**Bench thread winder, two bobbins at a time**

**Who needs it, and why**
- Thread workshops that run their machines from a line shaft. One operator minds several winders, so each must wind two bobbins at once and stop by itself.

**What it must do**
- Cross-wind thread on two bobbins, over at least 80 mm of their length.
- Turn the bobbins at 700 rpm or more.
- Lay coils beside earlier ones, with a spacing that suits threads up to 0.8 mm.
- Hold thread tension at any setting from 0.3 to 0.8 N.
- Stop when either bobbin is full, at any set diameter from 30 to 50 mm, pressing on the thread with no more than 5 N.
- Stand still after that, while the line shaft runs on.
- Need one hand, no tools and no more than 30 N to start it or change a bobbin.

**What it must fit**
- Bobbins: about 120 mm long, 18 mm barrel; one end has a slotted driving socket, 7 mm deep, that fits a 10 mm spigot, the other a centre hole.
- Line shaft: 160 mm pulley at 300 rpm, 1500 mm away on the side opposite the operator, its axis 230 mm above the bench. The belt is leather, 20 x 2 mm; allow 100 N of pull.
- Bench: wood, with at least three M8 bolts.

**Limits**
- Space in use: 700 mm along the bench, 400 mm deep, 400 mm high.
- Mass: 14 kg at most, so that one person can lift it into place.
- Surroundings: lint and dust, all-day running, oiling by hand.
- ISO metric threads.

**Volume and maker**
- 300 a year.
- The maker is an iron foundry with a machine shop. Its milling machines have no rotary axis, and fitters assemble with hand tools.

## Design

**One spindle, two bobbins**

The belt sets the first sizes. To get 800 rpm from a 160 pulley at 300 rpm, with a 2 mm belt, I need a pulley of about 58: (160 + 2) / (58 + 2) × 300 = 810 rpm. The spindle goes at 232 above the bench, within 2 of the line shaft's height.

Two spindles side by side would need two sets of pulleys and two stop motions. I put one bobbin on each end of a single spindle instead, with the drive between two walls. Each bobbin then has open air round it, and one belt stops both. The price is length: with both tail centres drawn back, the machine measures about 600 mm.

The spindle is 12 mm C45 bar. The belt's 100 N acts between bearing bosses whose inner faces are 144 apart, 85 from one and 59 from the other. That gives 100 × 85 × 59 / 144 = 3480 N·mm, or 21 MPa. C45 bar stands over 200 MPa in rotating bending, so the spindle meets the 100 N. Each end has a 10 mm nose with a 3 mm tongue for the bobbin's slot.

**Moving the thread to and fro**

The guides need a stroke of 90 at even speed. A heart-shaped plate cam moves its follower square to its own shaft, and so needs a right-angle drive or a bell crank. A reversing screw is compact, but its grooves cross, and the follower has to find its way over every crossing. I choose a drum with one closed groove, which drives both ways without a spring. It has to be large. At 146 across, the groove climbs at about 23 degrees; on a 40 mm drum the same stroke in half a turn would climb at 57 degrees and push the follower sideways one and a half times as hard as along.

The drum is cast iron, with spokes. With no rotary axis, the shop mills the groove from eight sides, so I accept 0.25 of play round the 10 mm hardened roller. The roller hangs from a crosshead on an 8 mm traverse rod, and a fork on the crosshead straddles the fixed front bar to stop the rod turning.

Each guide head leans on its package under a torsion spring and has 33 degrees of lift. Its arm swivels, with a tail rod held between two pins 73.5 behind the swivel. With the pins set at mid-stroke, 45 of travel each way swings the arm about 31 degrees, and the eye, 10 in front of the swivel, runs 5 further at each end. The thread runs over a bought porcelain eye.

**Coils beside coils**

If the spindle made exactly 22 turns to 3 of the cam, the thread would land on itself. Gears fix the ratio for good, so I use a thin woven belt from a 21.3 pulley to a 160 wheel: 160.7 / 21.9 = 7.339, where 22/3 is 7.333. The wheel's rim is a cone, 1 mm larger in radius across its 17 width. A flanged jockey roller slides 2 either way and leads the belt along the cone, which changes the ratio by 0.011 each way. Over three cam turns that moves a coil from 0.4 behind an earlier one to 1.2 ahead of it, before belt creep. The cam shaft stands 86 above the bench, which leaves the wheel and its belt about 5 clear.

**Starting, and standing still**

A friction clutch would need linings that dislike oil. Fast and loose pulleys need only a belt shifter. If the loose pulleys were as large as the fast one, the idle belt would stay tight and drag the spindle round. At 42 across they give it π/2 × (58 − 42) = 25 mm of slack. I estimate that 12 N of pull is left. Through the loose pulleys' bores that drags the spindle with 0.15 × 12 × 6 = 11 N·mm, while the cam belt's 40 N alone holds it back with 0.15 × 40 × 6 = 36 N·mm. A 45-degree ramp on the second loose pulley and a bevel on the fast one let the belt climb back.

**The stop**

A turn counter would measure length, but the brief asks for diameter, so the package itself must trip the latch. The shifter pivots on a bowed bar that rocks on the front bar and passes below the driving belt. Feeler screws at its ends face the bobbins. The shifter's hardened tooth sits in a notch 2 deep in a shelf of the frame, 86 above the rocking axis. A rock of 1.4 degrees frees it, and that takes about 1 mm at the feeler. A spring then throws the shifter 24 degrees and the belt about 32 mm. The spring has 44 coils of 0.7 wire at 0.222 N/mm; stretched 43.3, it pulls 9.6 N. Either bobbin trips it.

**Holding the bobbins**

Each tail arm slides on the front bar, and a screw on the bar's flat brings its centre into line. The centre's spring gives 1.29 N/mm: 10 N at rest and 23 N when pushed back 10, enough to clear the 7 mm socket.

**Iron, bar and wire**

At 300 a year, with a foundry in the house, the frame, top bracket, wheel and cam are sand-cast grey iron. The bowed bar, shifter and tail arms are ductile iron, because they are slender, and the fork blocks are poured from the same iron. Castings ask for draft, round sections at the parting and stock on the faces that fit. Shafts are bright bar at stock sizes, with 0.04 of running clearance taken off the shaft, so that standard reamers make the running bores. Collars, round nuts and feeler screws are turned from free-cutting steel; the driving belt's pulleys and the bushes are iron, which runs well on steel with hand oiling. The cam's roller, its stud, the jockey stud and the tail centres are case-hardened. The hoods over the tail rods are laser-cut and bent. Belts, porcelain eyes, dowels and standard screws are bought.

**Putting it together**

The cam and its collars are held between the walls while their shaft is fed through; then the wheel goes on. The crosshead drops into the groove and the traverse rod follows. The stop motion is built on the bench, held in place and threaded by the front bar. Pulleys and spindle come next, then cam belt and jockey, guide heads, tail arms, top bracket, and last the rear rod with its fork blocks and hoods.

**Check against the brief**

- Length wound, 80 mm: met; 90 at the head and about 100 at the eye, less some 0.4 lost at reversals. On a 120 mm bobbin that leaves about 10 at each end, so the fitter has to centre each head on its bobbin by its collars.
- 700 rpm: met, 810 before belt slip.
- Coil spacing for 0.8 mm thread: not shown. Geometry gives up to 1.2, but the jockey corrects the ratio by only 0.15% each way, and an error of 0.03 on the small pulley's diameter takes nearly all of that. The belt's thickness and creep come on top; they are to be tested, and the wheel's cone or the jockey's slide enlarged to cover them all.
- Tension 0.3 to 0.8 N: the disc spring gives 0.46 to 2.3 N over the nuts' setting range, so with friction of 0.2 on two faces the drag is 0.18 to 0.92 N. To be tested with real thread.
- Full diameter 30 to 50: met at the trip, 28 to 56; what the spindle winds on as it coasts has to be worked out.
- Feeler force, 5 N: estimated at about 3 N, to be tested.
- Standing still: to be tested, since it rests on the idle belt's slack.
- One hand, no tools, 30 N: the force is met at the centres, 23 N; pushing a centre back with the bobbin itself, in one hand, is to be tested. At the handle the spring takes 9.6 × 76 / 120 = 6 N; the belt's share is to be tested.
- Space: met without guards, about 600 long, 317 deep, and 325 high as the handle swings over; to be worked out again with them.
- Mass, 14 kg: estimated at 11 kg without guards, to be weighed with them.
- Bobbin fit: met for the 10 mm socket and the 120 length. The brief gives no width for the slot and no size for the centre hole, so the buyer has to be asked whether the 3 mm tongue and the centre's 3.5 mm tip suit.
- Bolts: met, with two M8 slots and one M8 hole, plus two M6 slots.
- Threads: met, ISO metric from M2 to M6.
- All-day running in lint: to be tested.
- Oiling by hand: met at the spindle, cam shaft and loose pulleys, which have oil holes; the rods and the groove are oiled in the open. The jockey roller turns faster than the spindle but has no oil hole, so its stud needs one.

Some weak spots stay. There is no brake, so the spindle coasts, and the solid fast pulley adds 1.1 kg to it. How much it winds on after the trip has to be worked out; if that takes the package past its set diameter, the shifter needs a brake pad. The stroke is fixed, so shorter bobbins don't suit. The groove's play is more than I would like. The shifter spring's hooks bend at 32 × 9.6 × 3.15 / (π × 0.7³) = 900 MPa even before curvature is counted, so they need a life test. Guarding is missed: belts, wheel and cam run open to fingers and lint, and nothing is sealed. Before release, fixed guards must cover the cam, the wheel and both belts with their pulleys, yet let an oil can's spout reach the oil holes. The model doesn't have these guards yet. I still have to work out how they fasten to the frame and clear the shifter's throw, the guide heads' travel and the jockey's swing. Mass and space must be worked out again with them, above all beside the cam pulley, where the 9 long nose in a 7 deep socket leaves only 2 to the bobbin.

design.py (build123d, millimetres) builds the pieces and their assembly, and ends with product, the parts list, where each made piece names the folder of its shop programs. Its other words: bodies: what moves as one, the first standing still; joins: how the copies of a body hold; joints: a tree, each at 0 in the pose drawn; after: joints that move first; holds_by: the pair that keeps a setting, or hand, or load; stops: copies that meet at the end of a range; couples: gears, screws, belts and cables; followers: pushed along until they touch; springs: their two ends; order: each copy with the way it comes from, and how far; show: about six seconds of the product at work; comes_out: pulls right out; beside: lies by the product; pushed: stays until it is moved on; bends: pressed aside as the other moves; yearly: how many are made in a year; spec: the ratings, loads, sizes and flows of such a product; turn: leaves its place by turning. Part 1 of 2:

FILE: design.py
"""Two-ended bench thread winder with a flat-belt drive."""
from math import acos, asin, atan, atan2, cos, degrees, hypot, radians, sin, tan

from build123d import *


PLAY = 0.04  # running fits; it comes off the shaft
END_PLAY, CAM_END_PLAY = 0.2, 0.05
TIGHT, LIGHT = 0.03, 0.02  # press fits of ground pins in reamed holes; the lighter one is for the thinnest
DRAFT = 1
EDGE = 0.5  # chamfer on turned edges
PITCH = {2: 0.4, 3: 0.5, 4: 0.7, 5: 0.8, 6: 1}
CLAMP_M, SET_M, STUD_M, BUSH_M, SMALL_M, PLATE_M = 6, 5, 5, 4, 3, 2  # ISO threads, coarse

# Axes: cam shaft and spindle stand over the origin, front bar and traverse rod to each side
CAM_Z, SPINDLE_Z, BAR_Y, BAR_Z = 86, 232, 27, 186
CAM_SHAFT_D, SPINDLE_D, FRONT_BAR_D, TRAVERSE_D, REAR_ROD_D = 15, 12, 10, 8, 12
MIDDLE = -18  # between the two winding places
LEAN, REAR_REACH = 18, 87  # the rear rod, as seen from the traverse rod
REAR_Y, REAR_Z = BAR_Y + REAR_REACH * cos(radians(LEAN)), BAR_Z + REAR_REACH * sin(radians(LEAN))

# Frame
FRAME_W, WALL, ARCH_R, TOP_Z, BRIDGE_Y = 192, 9.5, 18, 273.5, 17
WALL_X, BRIDGE_T = (FRAME_W - WALL) / 2, 8
FOOT_T, FOOT_Y, TONGUE_Y, TONGUE_R, BOLT_D = 9.5, 76, -98, 30, 9
FRONT_SLOT, REAR_SLOT = (78, -54, 9, 25), (86, 34, 7, 24)  # x, y, width, length: for M8 and M6 bolts
RELIEF_W, RELIEF_Y, RELIEF_H, RELIEF_R = 140, (-86, 20), 2, 25  # the foot stands on its sides and its tongue
WINDOW_W, WINDOW_Y = 150, (-11, 67)
SPINDLE_BOSS_D, SPINDLE_BOSSES = 22, ((-103, -60), (84, 103))
CAM_BOSS_D, CAM_BOSSES = 26, ((-113, -83), (83, 102))
BUSH_D, BUSH_X = 16, (69, 103)  # a set screw holds each from behind
SHELF_Y, LUG_X, LUG_Y = -29, 22.5, (-40, -38.5)  # the left and the right lug
SHELF_RISE = 4  # degrees: the shelf's underside clears the driving belt
NOTCH_X, NOTCH_Y, NOTCH_R = 15, -27, 1.5  # the latch notch has round corners
LEDGE_Y, LEDGE_Z = (-56, -40), 182  # a milled ledge on the left wall stops the bowed bar
SEAT_Z, PAD = 274, (151, (-4, 20))  # width, front and back of the pad under the top bracket
OIL_D, OIL_DEPTH = 2.5, 9
PLATE_W, PLATE_H, PLATE_T, PLATE_Y = 120, 36, 0.8, -43.5
PLATE_HOLES = [(x, y) for x in (-55, 55) for y in (-13.5, 13.5)]

# Top bracket, rear rod, fork blocks and hoods
BRACKET_W, BRACKET_Y, BRACKET_T, BRACKET_STEP = 153, (-5, 19), 10, 22
BRACKET_X, BRACKET_SCREW_Y, BRACKET_HEAD_Z, BRACKET_HOLE, BRACKET_SINK = 66, 10, 282, 6.6, 12
BRACKET_SLOPE = 31
BRACKET_ARM = [(-132, 7, 4.5), (-127, 10.5, 11), (-119, 12, 17), (-106, 11.5, 20.5), (-88, 11, 20.5),  # along, half width, height
               (-70, 10.5, 18.5), (-50, 9.5, 15), (-30, 9, 12), (-15, 8.7, 10), (0, 8.5, 9)]
EYE_D, EYE_L, EYE_BOSS = 24, 23, (16, 15)  # the boss round each set screw: across, and high from the rod's axis
REAR_ROD_L, FORK_SPAN = 540, 372
BLOCK_D, BLOCK_L, BLOCK_BACK, BLOCK_KNOB = 21, 22, 22, 7
PRONG_D, PRONG_L, PRONG_X, PRONG_Y = 3, 18, 5.5, -8.5  # two hardened dowels are the fork
PRONG_PAD, PRONG_SEAT = (8, 8.5), 8  # width and height
POST_D, POST_L, POST_THREAD, POST_TAP = 10, 60, 8, 9.5
HOOD_T, HOOD_BEND, HOOD_Z, HOOD_W = 1.5, 1.5, 24, 96
HOOD_FRONT, HOOD_SIDE, HOOD_PEAK, HOOD_FLAT = 1, 13, 29.5, 8
EAR_R, EAR_HOLE = 9, 12.3
SKIRT_H, SKIRT_GAP, SADDLE_R = 20, 0.6, 5.2  # the middle skirt sits astride the post

# Spindle and pulleys
# The driving belt comes from a 160 pulley at 300 rpm, level with the spindle and 1500 away toward -y; the operator stands on the rear rod's side
# Its upper run comes in between the shifter's leg and finger, under the shelf; its lower run goes back over the bowed bar
# On the smaller loose pulleys it is 25 slacker, which is all its stretch, and so it doesn't drag the spindle round
SPINDLE_X, NOSE_D, NOSE_L = (-136, 126), 10, 9
TONGUE_L, TONGUE_T = 4, 3  # drives a bobbin about 120 long by a slotted socket 7 deep
SPINDLE_COLLAR = (SPINDLE_D, 24, 13, SET_M)  # bore, diameter, length, set screw
LOOSE_X, LOOSE_D, LOOSE_L = -33.2, 42, 22
FAST_D, FAST_L, FAST_SCREW = 58, 59.2, 48
RAMP_D = 52  # the belt climbs a ramp on the second loose pulley, then the fast pulley's bevel
CAM_PULLEY_D, CAM_PULLEY_L, THROWER = 21.3, 13.8, (25, 1.2)  # drives the wheel; its flange throws off the bearing's oil
SPINDLE_FLAT, FLAT_L = 5.5, 10

# Cam shaft, cam and wheel
CAM_SHAFT_X, CAM_FLAT = (-139, 134), 6
CAM_COLLAR, END_COLLAR = (CAM_SHAFT_D, 27, 12, SET_M), (CAM_SHAFT_D, 30, 14, SET_M)
THRUST_WASHER = (15, 28, 2.5)  # ISO 7089, M14: bore, diameter, thickness
STROKE, CAM_R, CAM_SHARP, CAM_POSE = 90, 73, 0.99, 13
RIM_W, RIM_T, GROOVE_W, GROOVE_H, GROOVE_R = 22.5, 13.5, 10.25, 8, 3  # the groove is cut from eight sides: it has round corners, soft reversals and 0.25 of play
CAM_HUB_D, CAM_HUB_L, CAM_SWELL_D, CAM_SPOKE_D, CAM_SCREW = 28, 86, 40, 13, 34
WHEEL_X, WHEEL_D, WHEEL_W, WHEEL_RIM = 110, 160, 17, 7
WHEEL_CONE = 1  # the rim's radius grows so much from its inner edge to its outer
WHEEL_HUB_D, WHEEL_HUB, WHEEL_SCREW, WHEEL_SPOKES, SPOKE_ANGLE = 30, (-7.8, 24), 17, 4, 35
CAM_BELT_X, CAM_BELT_W, CAM_BELT_T, CAM_BELT_L, DRIVE_BELT_W, BELT_T = 111, 8, 0.6, 630, 20, 2

# Jockey, on the traverse rod's right bush: swung down, it tightens the cam belt to about 20 N a run
# Slid along, it leads the belt on the wheel's cone and so sets the ratio, from 0.005 under 22 to 3 to 0.016 over it
JOCKEY_REACH, JOCKEY_ANGLE, JOCKEY_SWING, JOCKEY_SLIDE = 23, 150, (-35, 40), 2
JOCKEY_HUB_R, JOCKEY_TIP_R, JOCKEY_T, BUSH_HEAD = 12.5, 6, 7, (19, 1.6)  # it slides between the wall and its bush's head
JOCKEY_D, JOCKEY_TREAD, JOCKEY_FLANGE = 16, 8.4, (19, 1.3)

# Traverse
TRAVERSE_X, TRAVERSE_FLAT = (-277, 163), 3.5
CROSSHEAD_W, CROSSHEAD_T, CROSSHEAD_R, CROSSHEAD_LEG, FORK_PLAY = 25, 10, 10, 24, 0.3
ROLLER_D, ROLLER_L, ROLLER_BORE = 10, 8, 6
STUD_HEAD, STUD_SLOT, STUD_THREAD, STUD_TAP = (8, 1.5), 1, 8, 9.5

# Guide heads: y runs along the tail rod, z up the swivel
GUIDE_X, HEAD_LEAN, SCREW_TURN = (-239, 137), 15, 120
CARRIER_W, CARRIER_R, CARRIER_TOP, SWIVEL_Y, SWIVEL_D = 15, 9, 18.5, 5, 6
WING_W, WING_T, WING_BACK, COLUMN_W, COLUMN_FRONT, ARM_H = 42, 7, 14, 11, -8, 28.5
EYE_T, EYE_SEAT, EYE_FRONT, EYE_BACK, EYE_NOTCH = 4, 4.5, -12, -4.5, 2  # the notch stands clear of the steel: the thread runs from the discs on porcelain only
PIN_Y, PIN_Z, PIN_D, PIN_L, SHORT_PIN = -5.5, 21, 2, 14, 8
TAIL_D, TAIL_L = 4.5, 91
KNUCKLE_Y, KNUCKLE_SLOT, KNUCKLE_HOLE = 11, (2.5, 7), 2.1  # the tail is hinged, and stays in its fork as the head leans back: the slot's width and floor
TAIL_END, TAIL_TONGUE, TAIL_FLATS = 2.5, 2.4, 5.5
REST_R, REST_SLOT, REST_FLOOR = 7, 6, 5.3  # a pin of the carrier plays in a slot of the guide collar
FLANGE_D, FLANGE_T, FLANGE_FLATS, TENSION_L = 10, 1.5, 8, 12
DISC_D, DISC_T, DISC_HOLE, THUMB_NUT = 10, 1.2, 3.2, (SMALL_M, 11, 2.5)  # two nuts lock each other: thread, diameter, height
TENSION_SPRING = {"wire": 0.4, "outer": 4.6, "active_coils": 3, "free_length": 5, "fitted_length": 3.8, "ends": "closed"}
GUIDE_COLLAR, SPRING_COLLAR, SLEEVE_D, SLEEVE_L = (TRAVERSE_D, 16, 7, SMALL_M), (TRAVERSE_D, 18, 7, SMALL_M), 11, 6.2
COIL_WIRE, COIL_R, COIL_TURNS, COIL_PITCH, COIL_FREE = 0.8, 6.3, 3, 1, 45  # right-handed: the growing bobbin winds it up
COIL_LEG, HOOK_R, HOOK_L, HOOK_HOLE = 1, 1.6, 3, 1

# Front bar and tail arms: x runs outward, y toward the spindle
FRONT_BAR_L, BAR_FLAT, FLAT_ANGLE, BAR_LANDS = 530, 4, 55, (100, 126)
TAIL_X = (-227, 175)
TAIL_REACH, TAIL_ANGLE = hypot(BAR_Y, SPINDLE_Z - BAR_Z), degrees(atan2(SPINDLE_Z - BAR_Z, BAR_Y))
HUB_D, HUB_L, NECK_D, NECK_Y, NECK_X = 22, 23, 9.5, 17.5, 40
BARREL_D, BARREL_X, CENTRE_D, CENTRE_TIP, TIP_D = 15.5, (34, 65), 9, 20, 3.5
BARREL_DEPTH, STEM_HOLE, STOP_D, STEM_D, STEM_TAP, RETRACT = 27, 5.2, 6, 5, 7, 10
CAP_HEAD, CAP_SLOT, CAP_NECK, CAP_THREAD = (13, 2.5), 1, 6, 6  # the cap keeps the centre in its barrel
CENTRE_SPRING = {"wire": 0.8, "outer": 8.2, "active_coils": 8, "free_length": 28, "fitted_length": 20, "ends": "closed"}

# Bowed bar, about the front bar; the driving belt runs over its middle
BOW_Y, BOW_Z, BOW_BEND, BOW_END, FEELER_Z, FEELER_DIP = -24, 4, 97, 170, 55, 15
BOW_R, BOW_D = 50, (13.5, 11.5, 9)  # the bends; across the middle, the bends and the ends
BOW_LUG_X, BOW_LUG_T, BOW_EYE_R = 82.5, 7.5, 9
PIVOT_Z, PIVOT_D, PIVOT_BOSS_D, PIVOT_BOSS = -2, 10, 20, (-32, -16.5)
PIVOT_HEAD, PIVOT_SLOT, PIVOT_THREAD = (17, 4), 1.6, 9
FEELER_BOSS_D, FEELER_BOSS_L, FEELER_WAIST, LOCK_NUT = 12.5, 16, (17, 13.5), (CLAMP_M, 16, 5)  # the boss swells at the parting, so that it draws
FEELER_OUT, FEELER_L = 27, 40  # from the boss's middle to the head, and under the head; set to stop the bobbin at 28 across
HEAD_W, HEAD_R, HEAD_L, DOME_R = 10, 1, 12, 10

# Shifter, about its hub
SHIFTER_HUB_D, SHIFTER_HUB, SHIFTER_FACE, SHIFTER_SEAT, SHIFTER_LEAN = 18, (-8, 4), 5.5, 24, 5
LEG_W, LEG_DEPTH, LEG_H = 9, 8, 88
LEG = [(0, 0), (-10, 6), (-11.5, 25), (13.5, LEG_H), (41, LEG_H)]
TOOTH_D, TOOTH_L, TOOTH_BOSS = 5, 22, (10, (-4.5, 5))  # the tooth is a hardened dowel in a boss
FINGER_D, FINGER_L, FINGER_X, FINGER_BALL, FINGER_LEAN = 5, 70, 42.5, 11, 17  # a hardened dowel in a ball; it ends above the belt's lower run
HANDLE_AT, HANDLE_LEAN, HANDLE_L, HANDLE_D = (34, 91), 12, 44, 12
ANCHOR, SHIFTER_ANCHOR, ANCHOR_BOSS = (-76, 259.5), (5, 74), (-3, 6.5)  # x and z of the spring's two screws
ANCHOR_D, ANCHOR_OUT, ANCHOR_L = 9, (4, 16), (12, 25)  # the shifter's stands so far out that the spring only just outweighs the bowed bar, and the feelers trip at about 3 N
SHIFTER_WIRE, SHIFTER_COIL, SHIFTER_TURNS = 0.7, 7, 44  # pulls with 9.6 N when latched and 3 N when thrown

BASE = (Align.CENTER, Align.CENTER, Align.MIN)
HANG = (Align.CENTER, Align.CENTER, Align.MAX)


def on_x(x, y, z, turn=0):
    """A place on a cross shaft: z along the shaft, x turned up from the rear."""
    return Location(Plane((x, y, z), x_dir=(0, cos(radians(turn)), sin(radians(turn))), z_dir=(1, 0, 0)))


def facing(point, way):
    """A place whose z points out of a face."""
    return Location(Plane(point, z_dir=way))


def radial(r, z, turn=0):
    """A place on the side of a round piece."""
    return Rot(0, 0, turn) * Pos(r, 0, z) * Rot(0, 90, 0)


def sink(places, d, depth, point=False):
    """Holes that run in from the places; a blind one ends in the drill's point."""
    with Locations(*places):
        Cylinder(d / 2, depth, align=HANG, mode=Mode.SUBTRACT)
        if point:
            with Locations((0, 0, -depth)):
                Cone(0, d / 2, 0.3 * d, align=HANG, mode=Mode.SUBTRACT)


def tap(places, d, depth):
    """Blind threads, drilled two pitches deeper."""
    sink(places, d - PITCH[d], depth + 2 * PITCH[d], point=True)
    sink(places, d, depth)


def turned(*steps, start=0):
    """A round piece along z from its steps: diameter, length."""
    for d, length in steps:
        with Locations((0, 0, start)):
            Cylinder(d / 2, length, align=BASE)
        start += length


def threaded_end(d, length):
    """The steps of a thread that ends in a relief before its shoulder."""
    relief = 2 * PITCH[d]
    return (d, length - relief), (d - 1.5 * PITCH[d], relief)


def rim(piece, z):
    """The outer edge of a round piece at z."""
    return piece.edges().filter_by(GeomType.CIRCLE).filter_by_position(Axis.Z, z - 0.001, z + 0.001).sort_by(SortBy.RADIUS)[-1]


def flat(at, z0, z1):
    """A flat on the x side of a shaft."""
    with Locations((at, 0, z0)):
        Box(5, 20, z1 - z0, align=(Align.MIN, Align.CENTER, Align.MIN), mode=Mode.SUBTRACT)


def cast_hub(d, length, edge):
    """A cast hub along x; its ends are domed, so that it draws."""
    with BuildPart() as hub:
        with BuildSketch() as section:
            Polygon((-length / 2, 0), (length / 2, 0), (length / 2 - d / 40, d / 2), (d / 40 - length / 2, d / 2), align=None)
            fillet(section.vertices().group_by(Axis.Y)[-1], edge)
        revolve(axis=Axis.X)
    return hub.part


def cast_boss(d, ends, parting, edge):
    """A cast boss along y, with draft from the parting."""
    with BuildPart() as boss:
        with BuildSketch() as section:
            rims = [(d / 2 - abs(y - parting) * tan(radians(1.5 * DRAFT)), y) for y in ends]
            Polygon((0, ends[0]), rims[0], (d / 2, parting), rims[1], (0, ends[1]), align=None)
            fillet([v for v in section.vertices() if v.X > 1 and abs(v.Y - parting) > 1], edge)
        revolve(axis=Axis.Y)
    return boss.part


def bent_round(points, d, radius, plane=Plane.XY, depth=None):
    """A round or oval member along a line with rounded corners."""
    with BuildPart() as member:
        with BuildLine(plane) as path:
            FilletPolyline(*points, radius=radius)
        with BuildSketch(Plane(path.line @ 0, x_dir=plane.z_dir, z_dir=path.line % 0)):
            Ellipse(depth / 2, d / 2) if depth else Circle(d / 2)
        sweep(path=path.line)
    return member.part


# ---------------------------------------------------------------- frame

PLATE_AT = Pos(0, PLATE_Y, FOOT_T + PLATE_Y * tan(radians(DRAFT))) * Rot(DRAFT, 0, 0)
PLATE_SCREWS = [PLATE_AT * Pos(x, y, 0) for x, y in PLATE_HOLES]
BAR_SCREWS = [on_x(side * WALL_X, -BAR_Y, BAR_Z, 180 - FLAT_ANGLE) * radial(BAR_FLAT + 10, 0) for side in (-1, 1)]
BUSH_SCREWS = [on_x(side * WALL_X, BAR_Y, BAR_Z) * radial((BUSH_D - PLAY) / 2 + 6, 0) for side in (-1, 1)]
BRACKET_SCREWS = [Pos(side * BRACKET_X, BRACKET_SCREW_Y, BRACKET_HEAD_Z) for side in (-1, 1)]
BOSSES = [(SPINDLE_Z, SPINDLE_BOSS_D, *ends) for ends in SPINDLE_BOSSES] + [(CAM_Z, CAM_BOSS_D, *ends) for ends in CAM_BOSSES]
ANCHOR_AT = facing((ANCHOR[0], -1, ANCHOR[1]), (0, -1, 0))
OIL_HOLES = [on_x(x, 0, z, 45) * radial(d / 2, 0) for z, d, xs in ((SPINDLE_Z, SPINDLE_BOSS_D, (-99.5, 99.5)), (CAM_Z, CAM_BOSS_D, (-104, 98.8))) for x in xs]


def window():
    """The opening in the foot."""
    with BuildSketch() as opening:
        with Locations((0, sum(WINDOW_Y) / 2)):
            Rectangle(WINDOW_W, WINDOW_Y[1] - WINDOW_Y[0])
        fillet(opening.vertices().group_by(Axis.Y)[0], 28)
        fillet(opening.vertices().group_by(Axis.Y)[-1], 10)
    return opening.sketch


def frame_casting(stock=0):
    """The frame before its holes, with stock on the shelf's edge; it draws along y."""
    with BuildPart() as ring:
        with BuildSketch(Plane.XZ) as front:
            Rectangle(FRAME_W, TOP_Z, align=(Align.CENTER, Align.MIN))
            fillet(front.vertices().group_by(Axis.Y)[-1], ARCH_R)
        extrude(amount=FOOT_Y + 2, both=True, taper=DRAFT)
        with BuildSketch(Plane.XZ):
            with Locations((0, TOP_Z - BRIDGE_T)):
                RectangleRounded(FRAME_W - 2 * WALL, TOP_Z + 20, ARCH_R - WALL, align=(Align.CENTER, Align.MAX))
        extrude(amount=FOOT_Y + 2, both=True, taper=-DRAFT, mode=Mode.SUBTRACT)
    with BuildPart() as shelf:
        with BuildSketch(Plane.XY.offset(TOP_Z + 1)):
            with BuildLine():
                edge = FilletPolyline((-52, -10), (-52, -14), (-37, -17), (-29, LUG_Y[0]), (-LUG_X, LUG_Y[0]), (-LUG_X, SHELF_Y - stock),
                                      (LUG_X, SHELF_Y - stock), (LUG_X, LUG_Y[1]), (31, LUG_Y[1]), (33, -17), (48, -14), (48, -10), radius=(1, 10, 3, 0.5, NOTCH_R, NOTCH_R, 0.5, 4, 8, 1))
                Line(edge @ 1, edge @ 0)
            make_face()
        extrude(amount=-WALL - 2)
        add(ring.part, mode=Mode.INTERSECT)
        split(bisect_by=Plane(Pos(0, -BRIDGE_Y, TOP_Z - BRIDGE_T + BRIDGE_Y * tan(radians(DRAFT))) * Rot(-SHELF_RISE, 0, 0)))
    with BuildPart() as foot:
        with BuildSketch() as plan:
            RectangleRounded(FRAME_W + 2, 2 * FOOT_Y, 8)
            with Locations((0, TONGUE_Y / 2)):
                SlotCenterToCenter(-TONGUE_Y, 2 * TONGUE_R, rotation=90)
            fillet([v for v in plan.vertices() if abs(v.Y + FOOT_Y) < 0.1 and abs(v.X) < TONGUE_R + 1], 20)
            add(window(), mode=Mode.SUBTRACT)
        extrude(amount=FOOT_T + 1)
        with BuildSketch(Plane.XZ):
            Rectangle(FRAME_W, 2 * FOOT_T)
        extrude(amount=2 * FOOT_Y, both=True, taper=DRAFT, mode=Mode.INTERSECT)
        fillet([e for e in foot.edges() if e.bounding_box().min.Z > 5 and e.bounding_box().size.Y + abs(e.center().Y) > 0.1], 3)
    with BuildPart() as frame:
        with BuildSketch(Plane.YZ) as side:
            with BuildLine():
                FilletPolyline((-FOOT_Y + 6, 0), (-FOOT_Y + 6, 12), (-35, 22), (-33, 165), (-38, 177), (-38, 193.5), (-26, 197.5), (-BRIDGE_Y, 255), (-BRIDGE_Y, 290),
                               (BRIDGE_Y, 290), (BRIDGE_Y, 255), (23, 201), (41, 197), (41, 174), (18, 140), (18, 0), radius=(5, 25, 20, 15, 7, 5, 30, 5, 5, 30, 6, 11, 15, 40))
                Line((18, 0), (-FOOT_Y + 6, 0))
            make_face()
        extrude(amount=FRAME_W, both=True)
        add(ring.part, mode=Mode.INTERSECT)
        fillet([e for e in frame.edges() if e.bounding_box().max.Z > 1 and abs(e.center().Y) > 16 and (e.bounding_box().size.X < 1 or e.center().Z > TOP_Z - WALL - 8 and e.bounding_box().size.Y < 1)], 2.8)
        add([foot.part, shelf.part])
        for y in (-62, 0, 14):
            slope = abs(y) * tan(radians(DRAFT))
            with BuildSketch(Plane.XZ.offset(-y)), Locations((FRAME_W / 2 - WALL + slope - 2.9, FOOT_T - slope + 2.9)):
                Rectangle(4, 4, align=(Align.MIN, Align.MAX))
                Circle(3, mode=Mode.SUBTRACT)
        mirror(loft(ruled=True), about=Plane.YZ)
        for y, top, width, height in ((-30, LEDGE_Z + 2, 7.5, 24), (LEDGE_Y[0], LEDGE_Z + 1.5, 6, 6.5)):
            with BuildSketch(Plane.XZ.offset(-y)), Locations((-WALL_X, top)):
                Rectangle(width, height, align=(Align.CENTER, Align.MAX))
        loft()
        for z, d, x0, x1 in BOSSES:
            with Locations(on_x(x0, 0, z, 180)):
                Cylinder(d / 2, x1 - x0, align=BASE)
            fillet(frame.edges(Select.NEW), 2)
        for y in PAD[1]:
            with BuildSketch(Plane.XZ), Locations((0, SEAT_Z - BRIDGE_T)):
                Rectangle(PAD[0], BRIDGE_T + 1, align=(Align.CENTER, Align.MIN))
            extrude(amount=-y, taper=DRAFT)
        split(bisect_by=Plane.XY.offset(SEAT_Z), keep=Keep.BOTTOM)
        with BuildSketch(Plane.XZ.offset(1)), Locations((ANCHOR[0], ANCHOR[1] + 3)):
            SlotCenterToCenter(6, ANCHOR_D, rotation=90)
        extrude(amount=-11, taper=2 * DRAFT)
    return frame.part

def make_frame():
    with BuildPart() as frame:
        add(frame_casting())
        for y, z, d in ((0, SPINDLE_Z, SPINDLE_D), (0, CAM_Z, CAM_SHAFT_D), (-BAR_Y, BAR_Z, FRONT_BAR_D), (BAR_Y, BAR_Z, BUSH_D)):
            sink([on_x(FRAME_W, y, z)], d, 2 * FRAME_W)
        with BuildSketch():
            for x, y, width, length in (FRONT_SLOT, REAR_SLOT):
                with Locations((-x, y), (x, y)):
                    SlotOverall(length, width, rotation=90)
            with Locations((0, TONGUE_Y)):
                Circle(BOLT_D / 2)
        extrude(amount=FOOT_T, mode=Mode.SUBTRACT)
        with BuildSketch(), Locations((0, sum(RELIEF_Y) / 2)):
            RectangleRounded(RELIEF_W, RELIEF_Y[1] - RELIEF_Y[0], RELIEF_R)
        extrude(amount=RELIEF_H, mode=Mode.SUBTRACT)
        with BuildSketch(Plane.XY.offset(SEAT_Z)) as notch:
            Polygon((NOTCH_X, LUG_Y[0]), (LUG_X, LUG_Y[0]), (LUG_X, NOTCH_Y), (NOTCH_X, NOTCH_Y), align=None)
            fillet(notch.vertices().group_by(Axis.Y)[-1].sort_by(Axis.X)[-1], NOTCH_R)
            with Locations((NOTCH_X + NOTCH_R, NOTCH_Y)):
                Circle(NOTCH_R)
        extrude(amount=-WALL - 1, mode=Mode.SUBTRACT)
        with Locations((-WALL_X, LEDGE_Y[1], LEDGE_Z)):
            Box(WALL, 20, 5, align=(Align.CENTER, Align.MAX, Align.MIN), mode=Mode.SUBTRACT)
        sink(PLATE_SCREWS, PLATE_M, FOOT_T)
        sink(BAR_SCREWS, SET_M, 12)
        sink([at * Pos(0, 0, 1) for at in BUSH_SCREWS], BUSH_M, 12)
        sink(BRACKET_SCREWS, CLAMP_M, 18)
        sink([ANCHOR_AT], SMALL_M, 11)
        sink(OIL_HOLES, OIL_D, OIL_DEPTH)
    return frame.part


def make_nameplate():
    with BuildPart() as plate:
        with BuildSketch():
            RectangleRounded(PLATE_W, PLATE_H, 2)
            with Locations(*PLATE_HOLES):
                Circle(1.2, mode=Mode.SUBTRACT)
        extrude(amount=PLATE_T)
    return plate.part


def make_traverse_bush():
    with BuildPart() as bush:
        turned((BUSH_D - PLAY, BUSH_X[1] - BUSH_X[0]))
        chamfer(bush.edges().filter_by(GeomType.CIRCLE), 2 * EDGE)
        Hole(TRAVERSE_D / 2)
    return bush.part


# ---------------------------------------------------------------- top bracket, forks and hoods

BRACKET_PARTING = Pos(0, REAR_Y, REAR_Z) * Rot(-BRACKET_SLOPE, 0, 0)
EYE_SCREWS = [BRACKET_PARTING * Pos(side * BRACKET_X, 0, (REAR_ROD_D - PLAY) / 2 + 8) for side in (-1, 1)]
BLOCK_DOWN = Rot(180 - LEAN, 0, 0)
BLOCK_SCREW = BLOCK_DOWN * Pos(0, 0, (REAR_ROD_D - PLAY) / 2 + 12)
POST_AT = facing((0, BLOCK_BACK, 0), (0, 1, 0))
PRONGS = [Pos(side * PRONG_X, PRONG_Y, PRONG_PAD[1]) for side in (-1, 1)]


def bracket_casting():
    """The bracket before it is machined; it parts on the slope of its arms."""
    with BuildPart() as arm:
        for along, half, height in BRACKET_ARM:
            with BuildSketch(Plane.XZ.offset(-along)):
                Ellipse(half, height)
        loft()
        split(bisect_by=Plane.XY.offset(-4))
        add(cast_hub(EYE_D, EYE_L, 2))
        Cone(EYE_BOSS[0] / 2 + 0.6, EYE_BOSS[0] / 2, EYE_BOSS[1], align=BASE)
        fillet([e for e in arm.edges().filter_by(GeomType.CIRCLE) if abs(e.center().Z - EYE_BOSS[1]) < 0.01], 2)
    with BuildPart() as bracket:
        with Locations((0, sum(BRACKET_Y) / 2, SEAT_Z + BRACKET_T)):
            Box(BRACKET_W, BRACKET_Y[1] - BRACKET_Y[0], BRACKET_T + 6.5, align=HANG)
        fillet([e for e in bracket.edges() if e.center().Z > SEAT_Z - 4], 4)
        add([BRACKET_PARTING * Pos(side * BRACKET_X, 0, 0) * arm.part for side in (-1, 1)])
        fillet([e for e in bracket.edges(Select.NEW) if abs(e.center().X) < BRACKET_X - 4 and e.center().Z > SEAT_Z - 4 and e.center().Y > BRACKET_Y[0] + 2], 4)
    return bracket.part


def make_top_bracket():
    with BuildPart() as bracket:
        add(bracket_casting())
        with Locations((0, BRACKET_STEP, SEAT_Z)):
            Box(BRACKET_W + 10, 40, 20, align=(Align.CENTER, Align.MAX, Align.MAX), mode=Mode.SUBTRACT)
        sink([at * Pos(0, 0, 15) for at in BRACKET_SCREWS], BRACKET_SINK, 15)
        sink(BRACKET_SCREWS, BRACKET_HOLE, 10)
        sink([on_x(BRACKET_W, REAR_Y, REAR_Z)], REAR_ROD_D, 2 * BRACKET_W)
        sink([at * Pos(0, 0, 2) for at in EYE_SCREWS], CLAMP_M, 14)
    return bracket.part


def make_rear_rod():
    with BuildPart() as rod:
        Cylinder((REAR_ROD_D - PLAY) / 2, REAR_ROD_L)
        chamfer(rod.edges().filter_by(GeomType.CIRCLE), 2 * EDGE)
    return rod.part


def block_casting():
    with BuildPart() as block:
        with BuildSketch(), Locations((0, PRONG_Y)):
            SlotCenterToCenter(2 * PRONG_X, PRONG_PAD[0])
        extrude(amount=PRONG_PAD[1], both=True, taper=2 * DRAFT)
        fillet([e for e in block.edges() if abs(e.center().Z) > PRONG_PAD[1] - 0.1], 1.5)
        add(cast_hub(BLOCK_D, BLOCK_L, 2))
        with Locations(POST_AT):
            Cylinder(7.5, BLOCK_BACK, align=HANG)
        with Locations(BLOCK_DOWN * Pos(0, 0, BLOCK_KNOB)):
            Sphere(BLOCK_KNOB)
    return block.part


def make_fork_block():
    with BuildPart() as block:
        add(block_casting())
        sink([on_x(BLOCK_L, 0, 0)], REAR_ROD_D, 2 * BLOCK_L)
        sink([BLOCK_SCREW], CLAMP_M, 14)
        tap([POST_AT], CLAMP_M, POST_TAP)
        sink(PRONGS, PRONG_D - LIGHT, PRONG_SEAT + 1, point=True)
    return block.part


def make_post():
    with BuildPart() as post:
        turned(*threaded_end(CLAMP_M, POST_THREAD), (POST_D, POST_L), start=-POST_THREAD)
        chamfer(rim(post, -POST_THREAD), 0.75 * PITCH[CLAMP_M])
        fillet(rim(post, POST_L), 3)
    return post.part


def hood_top():
    """The flat of the hood, inside its bends."""
    half = HOOD_W / 2 - HOOD_T - HOOD_BEND
    return [(-half, HOOD_FRONT), (half, HOOD_FRONT), (half, HOOD_SIDE), (HOOD_FLAT, HOOD_PEAK), (-HOOD_FLAT, HOOD_PEAK), (-half, HOOD_SIDE)]


def flange(a, b, height):
    """A flange that is bent down from the edge a to b."""
    along = Vector(b) - Vector(a)
    with BuildPart() as bent:
        with BuildSketch(Plane((*b, HOOD_Z - HOOD_BEND), x_dir=(along.Y, -along.X, 0), z_dir=-along)):
            Circle(HOOD_BEND + HOOD_T)
            Circle(HOOD_BEND, mode=Mode.SUBTRACT)
            Rectangle(10, 10, align=Align.MIN, mode=Mode.INTERSECT)
            with Locations((HOOD_BEND, 0)):
                Rectangle(HOOD_T, height, align=(Align.MIN, Align.MAX))
        extrude(amount=along.length)
    return bent.part


def ear_outline():
    """The hood's ear below its bend, in y and z."""
    with BuildSketch() as ear:
        with BuildLine():
            root = Polyline((HOOD_FRONT, HOOD_Z - 6), (HOOD_FRONT, HOOD_Z - HOOD_BEND), (HOOD_SIDE, HOOD_Z - HOOD_BEND), (HOOD_SIDE, HOOD_Z - 6))
            eye = CenterArc((0, 0), EAR_R, 155, 185)
            Line(root @ 0, eye @ 0)
            Line(root @ 1, eye @ 1)
        make_face()
        Circle(EAR_HOLE / 2, mode=Mode.SUBTRACT)
    return ear.sketch


def skirts():
    """The skirts round the back of the hood, by both their ends."""
    corners = [Vector(corner) for corner in hood_top()[2:]]
    gaps = [(b - a).normalized() * SKIRT_GAP for a, b in zip(corners, corners[1:])]
    return [(tuple(a + gap)[:2], tuple(b - gap)[:2]) for a, b, gap in zip(corners, corners[1:], gaps)]


def make_hood():
    with BuildPart() as hood:
        add(flange(*hood_top()[1:3], 1))
        with BuildSketch(Plane.YZ.offset(HOOD_W / 2)):
            add(ear_outline())
        extrude(amount=-HOOD_T)
        mirror(about=Plane.YZ)
        with BuildSketch(Plane.XY.offset(HOOD_Z)):
            Polygon(*hood_top(), align=None)
        extrude(amount=HOOD_T)
        add([flange(*skirt, SKIRT_H) for skirt in skirts()])
        sink([facing((0, HOOD_PEAK + 5, POST_D / 2 - SADDLE_R), (0, 1, 0))], 2 * SADDLE_R, 5)
    return hood.part


# ---------------------------------------------------------------- spindle

RAMP_X = LOOSE_X + LOOSE_L + END_PLAY
FAST_X = RAMP_X + LOOSE_L + END_PLAY
CAM_PULLEY_X = SPINDLE_BOSSES[1][1] + END_PLAY
FAST_FLAT = (FAST_X + FAST_SCREW - FLAT_L / 2, FAST_X + FAST_SCREW + FLAT_L / 2)


def make_spindle():
    with BuildPart() as spindle:
        x0, x1 = SPINDLE_X
        turned((NOSE_D, NOSE_L), (SPINDLE_D - PLAY, x1 - x0 - 2 * NOSE_L), (NOSE_D, NOSE_L), start=x0)
        chamfer([rim(spindle, x) for x in (x0, x0 + NOSE_L, x1 - NOSE_L, x1)], EDGE)
        with Locations(*[(0, side * (TONGUE_T + NOSE_D) / 2, x) for side in (-1, 1) for x in SPINDLE_X]):
            Box(2 * NOSE_D, NOSE_D, 2 * TONGUE_L, mode=Mode.SUBTRACT)
        flat(SPINDLE_FLAT, *FAST_FLAT)
    return spindle.part


def collar(bore, d, length, screw):
    """A ring with a set screw on its x side."""
    with BuildPart() as ring:
        turned((d, length))
        chamfer(ring.edges().filter_by(GeomType.CIRCLE), EDGE)
        Hole(bore / 2)
        sink([radial(d / 2, length / 2)], screw, d / 2)
    return ring.part


def make_spindle_collar():
    return collar(*SPINDLE_COLLAR)


def make_cam_pulley():
    with BuildPart() as pulley:
        turned(THROWER, (CAM_PULLEY_D, CAM_PULLEY_L - THROWER[1]))
        chamfer([rim(pulley, 0), rim(pulley, CAM_PULLEY_L)], EDGE)
        Hole((SPINDLE_D - PLAY - TIGHT) / 2)
    return pulley.part


def make_fast_pulley():
    with BuildPart() as pulley:
        turned((FAST_D, FAST_L))
        chamfer(rim(pulley, 0), (FAST_D - RAMP_D) / 2)
        chamfer(rim(pulley, FAST_L), 2 * EDGE)
        Hole(SPINDLE_D / 2)
        sink([radial(FAST_D / 2, FAST_SCREW)], CLAMP_M, FAST_D / 2)
    return pulley.part


def make_loose_pulley():
    with BuildPart() as pulley:
        turned((LOOSE_D, LOOSE_L))
        chamfer(pulley.edges().filter_by(GeomType.CIRCLE), 2 * EDGE)
        Hole(SPINDLE_D / 2)
        sink([radial(LOOSE_D / 2, LOOSE_L / 2)], OIL_D, LOOSE_D / 2)
    return pulley.part


def make_ramp_pulley():
    with BuildPart() as pulley:
        add(make_loose_pulley())
        with BuildSketch(Plane.XZ):
            r, top, foot = LOOSE_D / 2, RAMP_D / 2, LOOSE_L - 1 - (RAMP_D - LOOSE_D) / 2
            Polygon((r - 2, foot), (r, foot), (top, LOOSE_L - 1), (top, LOOSE_L), (r - 2, LOOSE_L), align=None)
        revolve(axis=Axis.Z)
    return pulley.part


# ---------------------------------------------------------------- cam shaft

CAM_FLATS = [CAM_SCREW, WHEEL_X + WHEEL_SCREW]
CAM_SCREW_AT = radial(CAM_FLAT + 8, CAM_SCREW, -90)
WHEEL_SCREW_AT = radial(CAM_FLAT + 8, WHEEL_SCREW)


def make_cam_shaft():
    with BuildPart() as shaft:
        turned((CAM_SHAFT_D - PLAY, CAM_SHAFT_X[1] - CAM_SHAFT_X[0]), start=CAM_SHAFT_X[0])
        chamfer(shaft.edges().filter_by(GeomType.CIRCLE), 2 * EDGE)
        for x in CAM_FLATS:
            flat(CAM_FLAT, x - FLAT_L / 2, x + FLAT_L / 2)
    return shaft.part


def make_cam_collar():
    return collar(*CAM_COLLAR)


def make_end_collar():
    return collar(*END_COLLAR)


def throw(angle):
    """Where the groove lies along the shaft: even speed, with a short turn at each end."""
    return -STROKE / 2 * asin(CAM_SHARP * cos(radians(angle))) / asin(CAM_SHARP)


def cam_section(angle):
    """The plane square to the groove, on the rim: x outward, y across."""
    spot = lambda a: Vector(CAM_R, 0, throw(a)).rotate(Axis.Z, a)
    return Plane(spot(angle), x_dir=Vector(1, 0, 0).rotate(Axis.Z, angle), z_dir=spot(angle + 0.01) - spot(angle - 0.01))


def cam_casting(grooved=False):
    with BuildSketch() as section:
        Rectangle(RIM_T, RIM_W, align=(Align.MAX, Align.CENTER))
        fillet(section.vertices().group_by(Axis.X)[0], 4)
        if grooved:
            RectangleRounded(2 * GROOVE_H, GROOVE_W, GROOVE_R, mode=Mode.SUBTRACT)
    with BuildPart() as cam:
        half = loft([cam_section(angle) * section.face() for angle in range(-90, 91, 3)])
        add(half.rotate(Axis.Y, 180))
        with BuildSketch(Plane.XZ) as hub:
            r, swell, end = CAM_HUB_D / 2, CAM_SWELL_D / 2, CAM_HUB_L / 2
            Polygon((0, -end), (r, -end), (r + 0.5, -24), (swell, -12), (swell + 0.3, 0), (swell, 12), (r + 0.5, 24), (r, end), (0, end), align=None)
            fillet([v for v in hub.vertices() if 1 < abs(v.Y) < end - 1], 10)
        revolve(axis=Axis.Z)
        Cylinder(CAM_SPOKE_D / 2, 2 * (CAM_R - RIM_T + 3), rotation=(90, 0, 0))
        fillet(cam.edges(Select.NEW), 3)
    return cam.part


def make_cam():
    with BuildPart() as cam:
        add(cam_casting(grooved=True))
        Hole(CAM_SHAFT_D / 2)
        sink([CAM_SCREW_AT * Pos(0, 0, 1)], CLAMP_M, 15)
    return cam.part


def wheel_casting(stock=0):
    with BuildPart() as wheel:
        with BuildSketch(Plane.XZ):
            r, half, hub = WHEEL_D / 2, WHEEL_W / 2 + stock, WHEEL_HUB_D / 2
            with BuildLine():
                inside = ThreePointArc((r - WHEEL_RIM + 1.5, -half), (r - WHEEL_RIM, 0), (r - WHEEL_RIM + 1.5, half))
                cast_face = [(r + stock, -half), (r + stock + 0.3, 0), (r + stock, half)]
                Polyline(inside @ 0, *(cast_face if stock else [(r - WHEEL_CONE / 2, -half), (r + WHEEL_CONE / 2, half)]), inside @ 1)
            make_face()
            z0, z1 = WHEEL_HUB[0] - stock, WHEEL_HUB[1] + stock
            Polygon((0, z0), (hub - 0.3, z0), (hub, 0), (hub - 0.6, z1), (0, z1), align=None)
        revolve(axis=Axis.Z)
        with BuildPart(mode=Mode.PRIVATE) as spoke:
            for x, width, thick in ((hub - 5, 10, 4.5), (r - WHEEL_RIM + 3, 7, 3.5)):
                with BuildSketch(Plane.YZ.offset(x)):
                    Ellipse(width, thick)
            loft()
        with PolarLocations(0, WHEEL_SPOKES, start_angle=SPOKE_ANGLE):
            add(spoke.part)
        fillet([e for e in wheel.edges(Select.NEW) if e.center().length > WHEEL_HUB_D], 3)
    return wheel.part


def make_wheel():
    with BuildPart() as wheel:
        add(wheel_casting())
        Hole(CAM_SHAFT_D / 2)
        sink([WHEEL_SCREW_AT * Pos(0, 0, 1)], CLAMP_M, 15)
    return wheel.part


JOCKEY_L = JOCKEY_TREAD + 2 * JOCKEY_FLANGE[1]
JOCKEY_X = CAM_BELT_X - (JOCKEY_L + END_PLAY) / 2
JOCKEY_AT = on_x(JOCKEY_X, BAR_Y, BAR_Z, JOCKEY_ANGLE)
JOCKEY_STUD_AT = Pos(JOCKEY_REACH, 0, 0)
JOCKEY_SCREW = radial((BUSH_D - PLAY) / 2 + 6, -JOCKEY_T / 2, 180)


def belt_side(grow):
    """One side of the cam belt, in y and z: round the wheel, in front of the jockey and over the small pulley."""
    jockey, track = (JOCKEY_AT * JOCKEY_STUD_AT).position, WHEEL_D / 2 + WHEEL_CONE * (CAM_BELT_X - WHEEL_X) / WHEEL_W
    wheels = [(Vector(0, CAM_Z), track + grow), (Vector(jockey.Y, jockey.Z), grow - CAM_BELT_T - JOCKEY_D / 2), (Vector(0, SPINDLE_Z), CAM_PULLEY_D / 2 + grow)]
    with BuildLine() as side:
        runs = []
        for (a, ra), (b, rb) in zip(wheels, wheels[1:] + wheels[:1]):
            out = (b - a).normalized().rotate(Axis.Z, -degrees(acos((ra - rb) / (b - a).length)))
            runs.append(Line(a + out * ra, b + out * rb))
        for run, after in zip(runs, runs[1:] + runs[:1]):
            TangentArc(run @ 1, after @ 0, tangent=run % 1)
    return side.wire()


def make_cam_belt():
    with BuildPart() as belt:
        with BuildSketch():
            make_face(belt_side(CAM_BELT_T).edges())
            make_face(belt_side(0).edges(), mode=Mode.SUBTRACT)
        extrude(amount=CAM_BELT_W / 2, both=True)
    return belt.part


def make_jockey_bush():
    with BuildPart() as bush:
        turned((BUSH_D - PLAY, JOCKEY_X + JOCKEY_SLIDE - BUSH_X[0]), BUSH_HEAD)
        chamfer(rim(bush, 0), 2 * EDGE)
        chamfer(bush.edges().sort_by(Axis.Z)[-1], EDGE)
        Hole(TRAVERSE_D / 2)
    return bush.part


def jockey_outline():
    with BuildSketch() as outline:
        with BuildLine():
            slope = degrees(asin((JOCKEY_HUB_R - JOCKEY_TIP_R) / JOCKEY_REACH))
            hub, tip = CenterArc((0, 0), JOCKEY_HUB_R, 90 - slope, 180 + 2 * slope), CenterArc((JOCKEY_REACH, 0), JOCKEY_TIP_R, slope - 90, 180 - 2 * slope)
            Line(hub @ 1, tip @ 0)
            Line(tip @ 1, hub @ 0)
        make_face()
    return outline.sketch


def make_jockey_arm():
    with BuildPart() as arm:
        extrude(jockey_outline(), amount=JOCKEY_T, dir=(0, 0, -1))
        Hole(BUSH_D / 2)
        sink([JOCKEY_STUD_AT], STUD_M, JOCKEY_T)
        sink([JOCKEY_SCREW * Pos(0, 0, 1)], BUSH_M, JOCKEY_HUB_R)
    return arm.part


def make_jockey_roller():
    with BuildPart() as roller:
        turned(JOCKEY_FLANGE, (JOCKEY_D, JOCKEY_TREAD), JOCKEY_FLANGE)
        chamfer([rim(roller, 0), rim(roller, JOCKEY_L)], EDGE)
        Hole(ROLLER_BORE / 2)
    return roller.part


def make_jockey_stud():
    return shoulder_screw(STUD_M, JOCKEY_T, ROLLER_BORE, JOCKEY_L + END_PLAY, STUD_HEAD, STUD_SLOT)


def make_drive_belt():
    with BuildPart() as belt:
        with BuildSketch(Plane.YZ):
            r = (REAR_ROD_D + BELT_T - PLAY) / 2
            with BuildLine() as run:
                top = CenterArc((REAR_Y, REAR_Z), r, 20, 140)
                rear = Spline(top @ 0, (129, 140), (126, 50), (85, BELT_T / 2), tangents=(-(top % 0), (-1, 0)))
                floor = Line(rear @ 1, (27, BELT_T / 2))
                end = JernArc(floor @ 1, (-1, 0), 9, -190)
                Spline(end @ 1, (68, 40), (88, 130), top @ 1, tangents=(end % 1, -(top % 1)))
            make_face(offset(run.wire(), BELT_T / 2, mode=Mode.PRIVATE).edges())
            make_face(offset(run.wire(), -BELT_T / 2, mode=Mode.PRIVATE).edges(), mode=Mode.SUBTRACT)
        extrude(amount=40, both=True)
        with BuildSketch(Plane.XZ):
            with BuildLine():
                sides = [Spline([(x + side * DRIVE_BELT_W / 2, z) for x, z in ((21, -5), (4, 60), (-3, 140), (0, 230))]) for side in (-1, 1)]
                for end in (0, 1):
                    Line(sides[0] @ end, sides[1] @ end)
            make_face()
        extrude(amount=-2 * REAR_Y, mode=Mode.INTERSECT)
    return belt.part

# ---------------------------------------------------------------- traverse

CROSSHEAD_X = throw(CAM_POSE)
ROLLER_AT = facing((0, -CROSSHEAD_LEG, 0), (0, -1, 0))
CROSSHEAD_SCREW = Pos(BAR_Y, 0, 0) * radial(TRAVERSE_FLAT + 6, 0)
HOOK_REACH = COIL_LEG + HOOK_R
HOOK_AT, SWIVEL_AT = Pos(COIL_R, -HOOK_REACH, CARRIER_W / 2), facing((SWIVEL_Y, CARRIER_TOP, 0), (0, 1, 0))
COLLAR_HOOK_AT = Pos(COIL_R, HOOK_REACH, SPRING_COLLAR[2])
LIFT = 2 * degrees(asin((REST_SLOT - PIN_D) / 2 / REST_R))  # a guide rides on a bobbin from 18 to 68 across; the feelers trip it by 56 at most
REST_AT = Rot(0, 0, SCREW_TURN - 90 + LIFT / 2) * facing((REST_R, 0, -CARRIER_W / 2), (0, 0, -1))


def make_traverse_rod():
    with BuildPart() as rod:
        turned((TRAVERSE_D - PLAY, TRAVERSE_X[1] - TRAVERSE_X[0]), start=TRAVERSE_X[0])
        chamfer(rod.edges().filter_by(GeomType.CIRCLE), 2 * EDGE)
        flat(TRAVERSE_FLAT, CROSSHEAD_X - FLAT_L / 2, CROSSHEAD_X + FLAT_L / 2)
    return rod.part


def crosshead_outline():
    with BuildSketch() as outline:
        Polygon((BAR_Y, 0), (BAR_Y, CROSSHEAD_T / 2), (14 - BAR_Y, CROSSHEAD_T / 2), (8 - BAR_Y, CROSSHEAD_R), (-3 - BAR_Y, CROSSHEAD_R), (-3 - BAR_Y, 0), align=None)
        mirror(about=Plane.XZ)
        Rectangle(12, CROSSHEAD_LEG, align=(Align.CENTER, Align.MAX))  # carries the roller
        with Locations((BAR_Y, 0)):
            Circle(CROSSHEAD_R)
        fillet([v for v in outline.vertices() if abs(abs(v.Y) - CROSSHEAD_T / 2) < 0.01], 4.5)
        with Locations((-BAR_Y - 5, 0)):
            SlotCenterToCenter(11, FRONT_BAR_D + FORK_PLAY, mode=Mode.SUBTRACT)
    return outline.sketch


def make_crosshead():
    with BuildPart() as crosshead:
        with BuildSketch():
            add(crosshead_outline())
            with Locations((BAR_Y, 0)):
                Circle(TRAVERSE_D / 2, mode=Mode.SUBTRACT)
        extrude(amount=CROSSHEAD_W / 2, both=True)
        sink([CROSSHEAD_SCREW * Pos(0, 0, 1)], SET_M, CROSSHEAD_R)
        tap([ROLLER_AT], STUD_M, STUD_TAP)
    return crosshead.part


def make_roller():
    with BuildPart() as roller:
        turned((ROLLER_D, ROLLER_L))
        chamfer(roller.edges().filter_by(GeomType.CIRCLE), EDGE)
        Hole(ROLLER_BORE / 2)
    return roller.part


def shoulder_screw(thread, length, d, grip, head, slot):
    """A slotted screw whose shoulder stands on z = 0."""
    with BuildPart() as screw:
        turned(*threaded_end(thread, length), (d - PLAY, grip), head, start=-length)
        chamfer(rim(screw, -length), 0.75 * PITCH[thread])
        chamfer(rim(screw, grip + head[1]), head[1] / 5)
        with Locations((0, 0, grip + head[1])):
            Box(slot, 2 * head[0], head[1], mode=Mode.SUBTRACT)
    return screw.part


def make_roller_stud():
    return shoulder_screw(STUD_M, STUD_THREAD, ROLLER_BORE, ROLLER_L + END_PLAY, STUD_HEAD, STUD_SLOT)


def make_guide_collar():
    with BuildPart() as ring:
        add(collar(*GUIDE_COLLAR))
        with Locations((0, -REST_FLOOR, 0)):
            Box(REST_SLOT, REST_FLOOR, GUIDE_COLLAR[2], align=(Align.CENTER, Align.MAX, Align.MIN), mode=Mode.SUBTRACT)
    return ring.part


def make_spring_collar():
    with BuildPart() as ring:
        add(collar(*SPRING_COLLAR).rotate(Axis.Z, SCREW_TURN))
        turned((SLEEVE_D, SLEEVE_L), start=-SLEEVE_L)
        Hole(TRAVERSE_D / 2)
        sink([COLLAR_HOOK_AT], HOOK_HOLE, SPRING_COLLAR[2])
    return ring.part


def make_guide_spring():
    with BuildPart() as spring:
        height = COIL_TURNS * COIL_PITCH
        with Locations((0, 0, height / 2)):
            Cylinder(COIL_R + COIL_WIRE / 2, height + COIL_WIRE)
            Hole(COIL_R - COIL_WIRE / 2)
        for way, z in ((-1, 0), (1, height)):
            leg = [(0, z), (way * HOOK_REACH, z), (way * HOOK_REACH, z + way * (HOOK_R + HOOK_L))]
            add(bent_round(leg, COIL_WIRE - 0.02, HOOK_R, Plane.YZ.offset(COIL_R)))
    return spring.part


def carrier_outline():
    with BuildSketch() as outline:
        with BuildLine():
            hub = CenterArc((0, 0), CARRIER_R, 160, 190)
            Polyline(hub @ 1, (SWIVEL_Y + 6, 8), (SWIVEL_Y + 6, CARRIER_TOP), (SWIVEL_Y - 7, CARRIER_TOP), hub @ 0)
        make_face()
    return outline.sketch


def make_guide_carrier():
    with BuildPart() as carrier:
        with BuildSketch():
            add(carrier_outline())
            Circle(TRAVERSE_D / 2, mode=Mode.SUBTRACT)
        extrude(amount=CARRIER_W / 2, both=True)
        tap([SWIVEL_AT], STUD_M, STUD_TAP)
        sink([HOOK_AT], HOOK_HOLE, HOOK_L + 1, point=True)
        sink([REST_AT], PIN_D - LIGHT, SHORT_PIN / 2 + 1, point=True)
    return carrier.part


def wing_outline():
    with BuildSketch() as outline:
        Polygon((-WING_W / 2 - 3, 0), (-6, COLUMN_FRONT - 1), (6, COLUMN_FRONT - 1), (WING_W / 2 + 3, 0), (5, 8), (4, WING_BACK), (-4, WING_BACK), (-5, 8), align=None)
        fillet([v for v in outline.vertices() if abs(v.Y - 8) < 0.01], 4.5)
        fillet([v for v in outline.vertices() if abs(v.Y) < 0.01], 2.5)
    return outline.sketch


def column_outline():
    with BuildSketch() as outline:
        with Locations((0, (COLUMN_FRONT + COLUMN_W / 2) / 2)):
            RectangleRounded(COLUMN_W, COLUMN_W / 2 - COLUMN_FRONT, 2)
    return outline.sketch


KNUCKLE_AT = Pos(0, KNUCKLE_Y, WING_T / 2)
KNUCKLE_PIN_AT = KNUCKLE_AT * on_x(COLUMN_W / 2, 0, 0)
PIN_AT = on_x(COLUMN_W / 2, PIN_Y, PIN_Z)


def make_guide_arm():
    with BuildPart() as arm:
        extrude(wing_outline(), amount=WING_T, dir=(0, 0, 1))
        extrude(column_outline(), amount=ARM_H, dir=(0, 0, 1))
        with Locations((0, EYE_BACK, ARM_H)):
            Box(2 * COLUMN_W, 10, EYE_SEAT, align=(Align.CENTER, Align.MAX, Align.MAX), mode=Mode.SUBTRACT)
        Hole(SWIVEL_D / 2)
        with Locations((0, KNUCKLE_SLOT[1], 0)):
            Box(KNUCKLE_SLOT[0], WING_BACK, WING_T, align=(Align.CENTER, Align.MIN, Align.MIN), mode=Mode.SUBTRACT)
        sink([PIN_AT, KNUCKLE_PIN_AT], PIN_D - LIGHT, COLUMN_W)
    return arm.part


def make_thread_eye():
    with BuildPart() as eye:
        with BuildSketch() as plan:
            Rectangle(COLUMN_W, EYE_BACK - EYE_FRONT, align=(Align.CENTER, Align.MAX))
            fillet(plan.vertices().group_by(Axis.Y)[0], 3.5)
            with Locations((0, EYE_FRONT - EYE_BACK)):
                SlotOverall(2 * EYE_NOTCH, 1, rotation=90, mode=Mode.SUBTRACT)
            fillet([v for v in plan.vertices().group_by(Axis.Y)[0] if abs(v.X) < 1], 1)
        extrude(amount=EYE_T)
        fillet([e for e in eye.edges() if e.center().Y < -0.1 and e.bounding_box().size.Z < 0.1], 0.8)
    return eye.part


def make_tail_rod():
    with BuildPart() as rod:
        turned((TAIL_D, TAIL_END + TAIL_L), start=-TAIL_END)
        chamfer(rod.edges().filter_by(GeomType.CIRCLE), EDGE)
        with Locations(*[(side * (TAIL_TONGUE + TAIL_D) / 2, 0, 0) for side in (-1, 1)]):
            Box(TAIL_D, 2 * TAIL_D, 2 * TAIL_FLATS, mode=Mode.SUBTRACT)
        sink([radial(TAIL_D / 2, 0)], KNUCKLE_HOLE, TAIL_D)
    return rod.part


def make_guide_stud():
    with BuildPart() as stud:
        grip = ARM_H + END_PLAY / 2
        turned(*threaded_end(STUD_M, STUD_THREAD), (SWIVEL_D - 2 * PLAY, grip), (FLANGE_D, FLANGE_T), (SMALL_M, TENSION_L), start=-STUD_THREAD)
        chamfer(rim(stud, -STUD_THREAD), 0.75 * PITCH[STUD_M])
        chamfer(rim(stud, grip + FLANGE_T + TENSION_L), 0.75 * PITCH[SMALL_M])
        with Locations(*[(0, side * (FLANGE_FLATS + FLANGE_D) / 2, grip) for side in (-1, 1)]):
            Box(FLANGE_D, FLANGE_D, 2 * FLANGE_T, mode=Mode.SUBTRACT)
    return stud.part


def make_tension_disc():
    with BuildPart() as disc:  # its bevel leads the thread in
        turned((DISC_D, DISC_T))
        chamfer(rim(disc, DISC_T), 0.6)
        Hole(DISC_HOLE / 2)
    return disc.part


def round_nut(thread, d, height):
    with BuildPart() as nut:
        turned((d, height))
        chamfer(nut.edges().filter_by(GeomType.CIRCLE), EDGE)
        Hole(thread / 2)
    return nut.part


def make_thumb_nut():
    return round_nut(*THUMB_NUT)


def coil(spring):
    with BuildPart() as tube:
        turned((spring["outer"], spring["fitted_length"]))
        Hole(spring["outer"] / 2 - spring["wire"])
    return tube.part


def make_tension_spring():
    return coil(TENSION_SPRING)


# ---------------------------------------------------------------- front bar and tail centres

BAR_ENDS = (MIDDLE - FRONT_BAR_L / 2, MIDDLE + FRONT_BAR_L / 2)
BAR_FLATS = [(BAR_ENDS[0], -BAR_LANDS[1]), (-BAR_LANDS[0], BAR_LANDS[0]), (BAR_LANDS[1], BAR_ENDS[1])]
LEFT_TAIL_SCREW, RIGHT_TAIL_SCREW = [on_x(0, 0, 0, hand * (180 - FLAT_ANGLE - TAIL_ANGLE)) * radial(BAR_FLAT + 8, 0) for hand in (-1, 1)]
BARREL_AT = facing((BARREL_X[0], TAIL_REACH, 0), (-1, 0, 0))
SPRING_SEAT = BARREL_X[0] + BARREL_DEPTH
STEM_END = BARREL_X[1] - CAP_NECK
CENTRE_BACK = SPRING_SEAT - CENTRE_SPRING["fitted_length"]


def make_front_bar():
    with BuildPart() as bar:
        turned((FRONT_BAR_D - PLAY, FRONT_BAR_L), start=BAR_ENDS[0])
        chamfer(bar.edges().filter_by(GeomType.CIRCLE), 3 * EDGE)
        for x0, x1 in BAR_FLATS:
            flat(BAR_FLAT, x0, x1)
    return bar.part
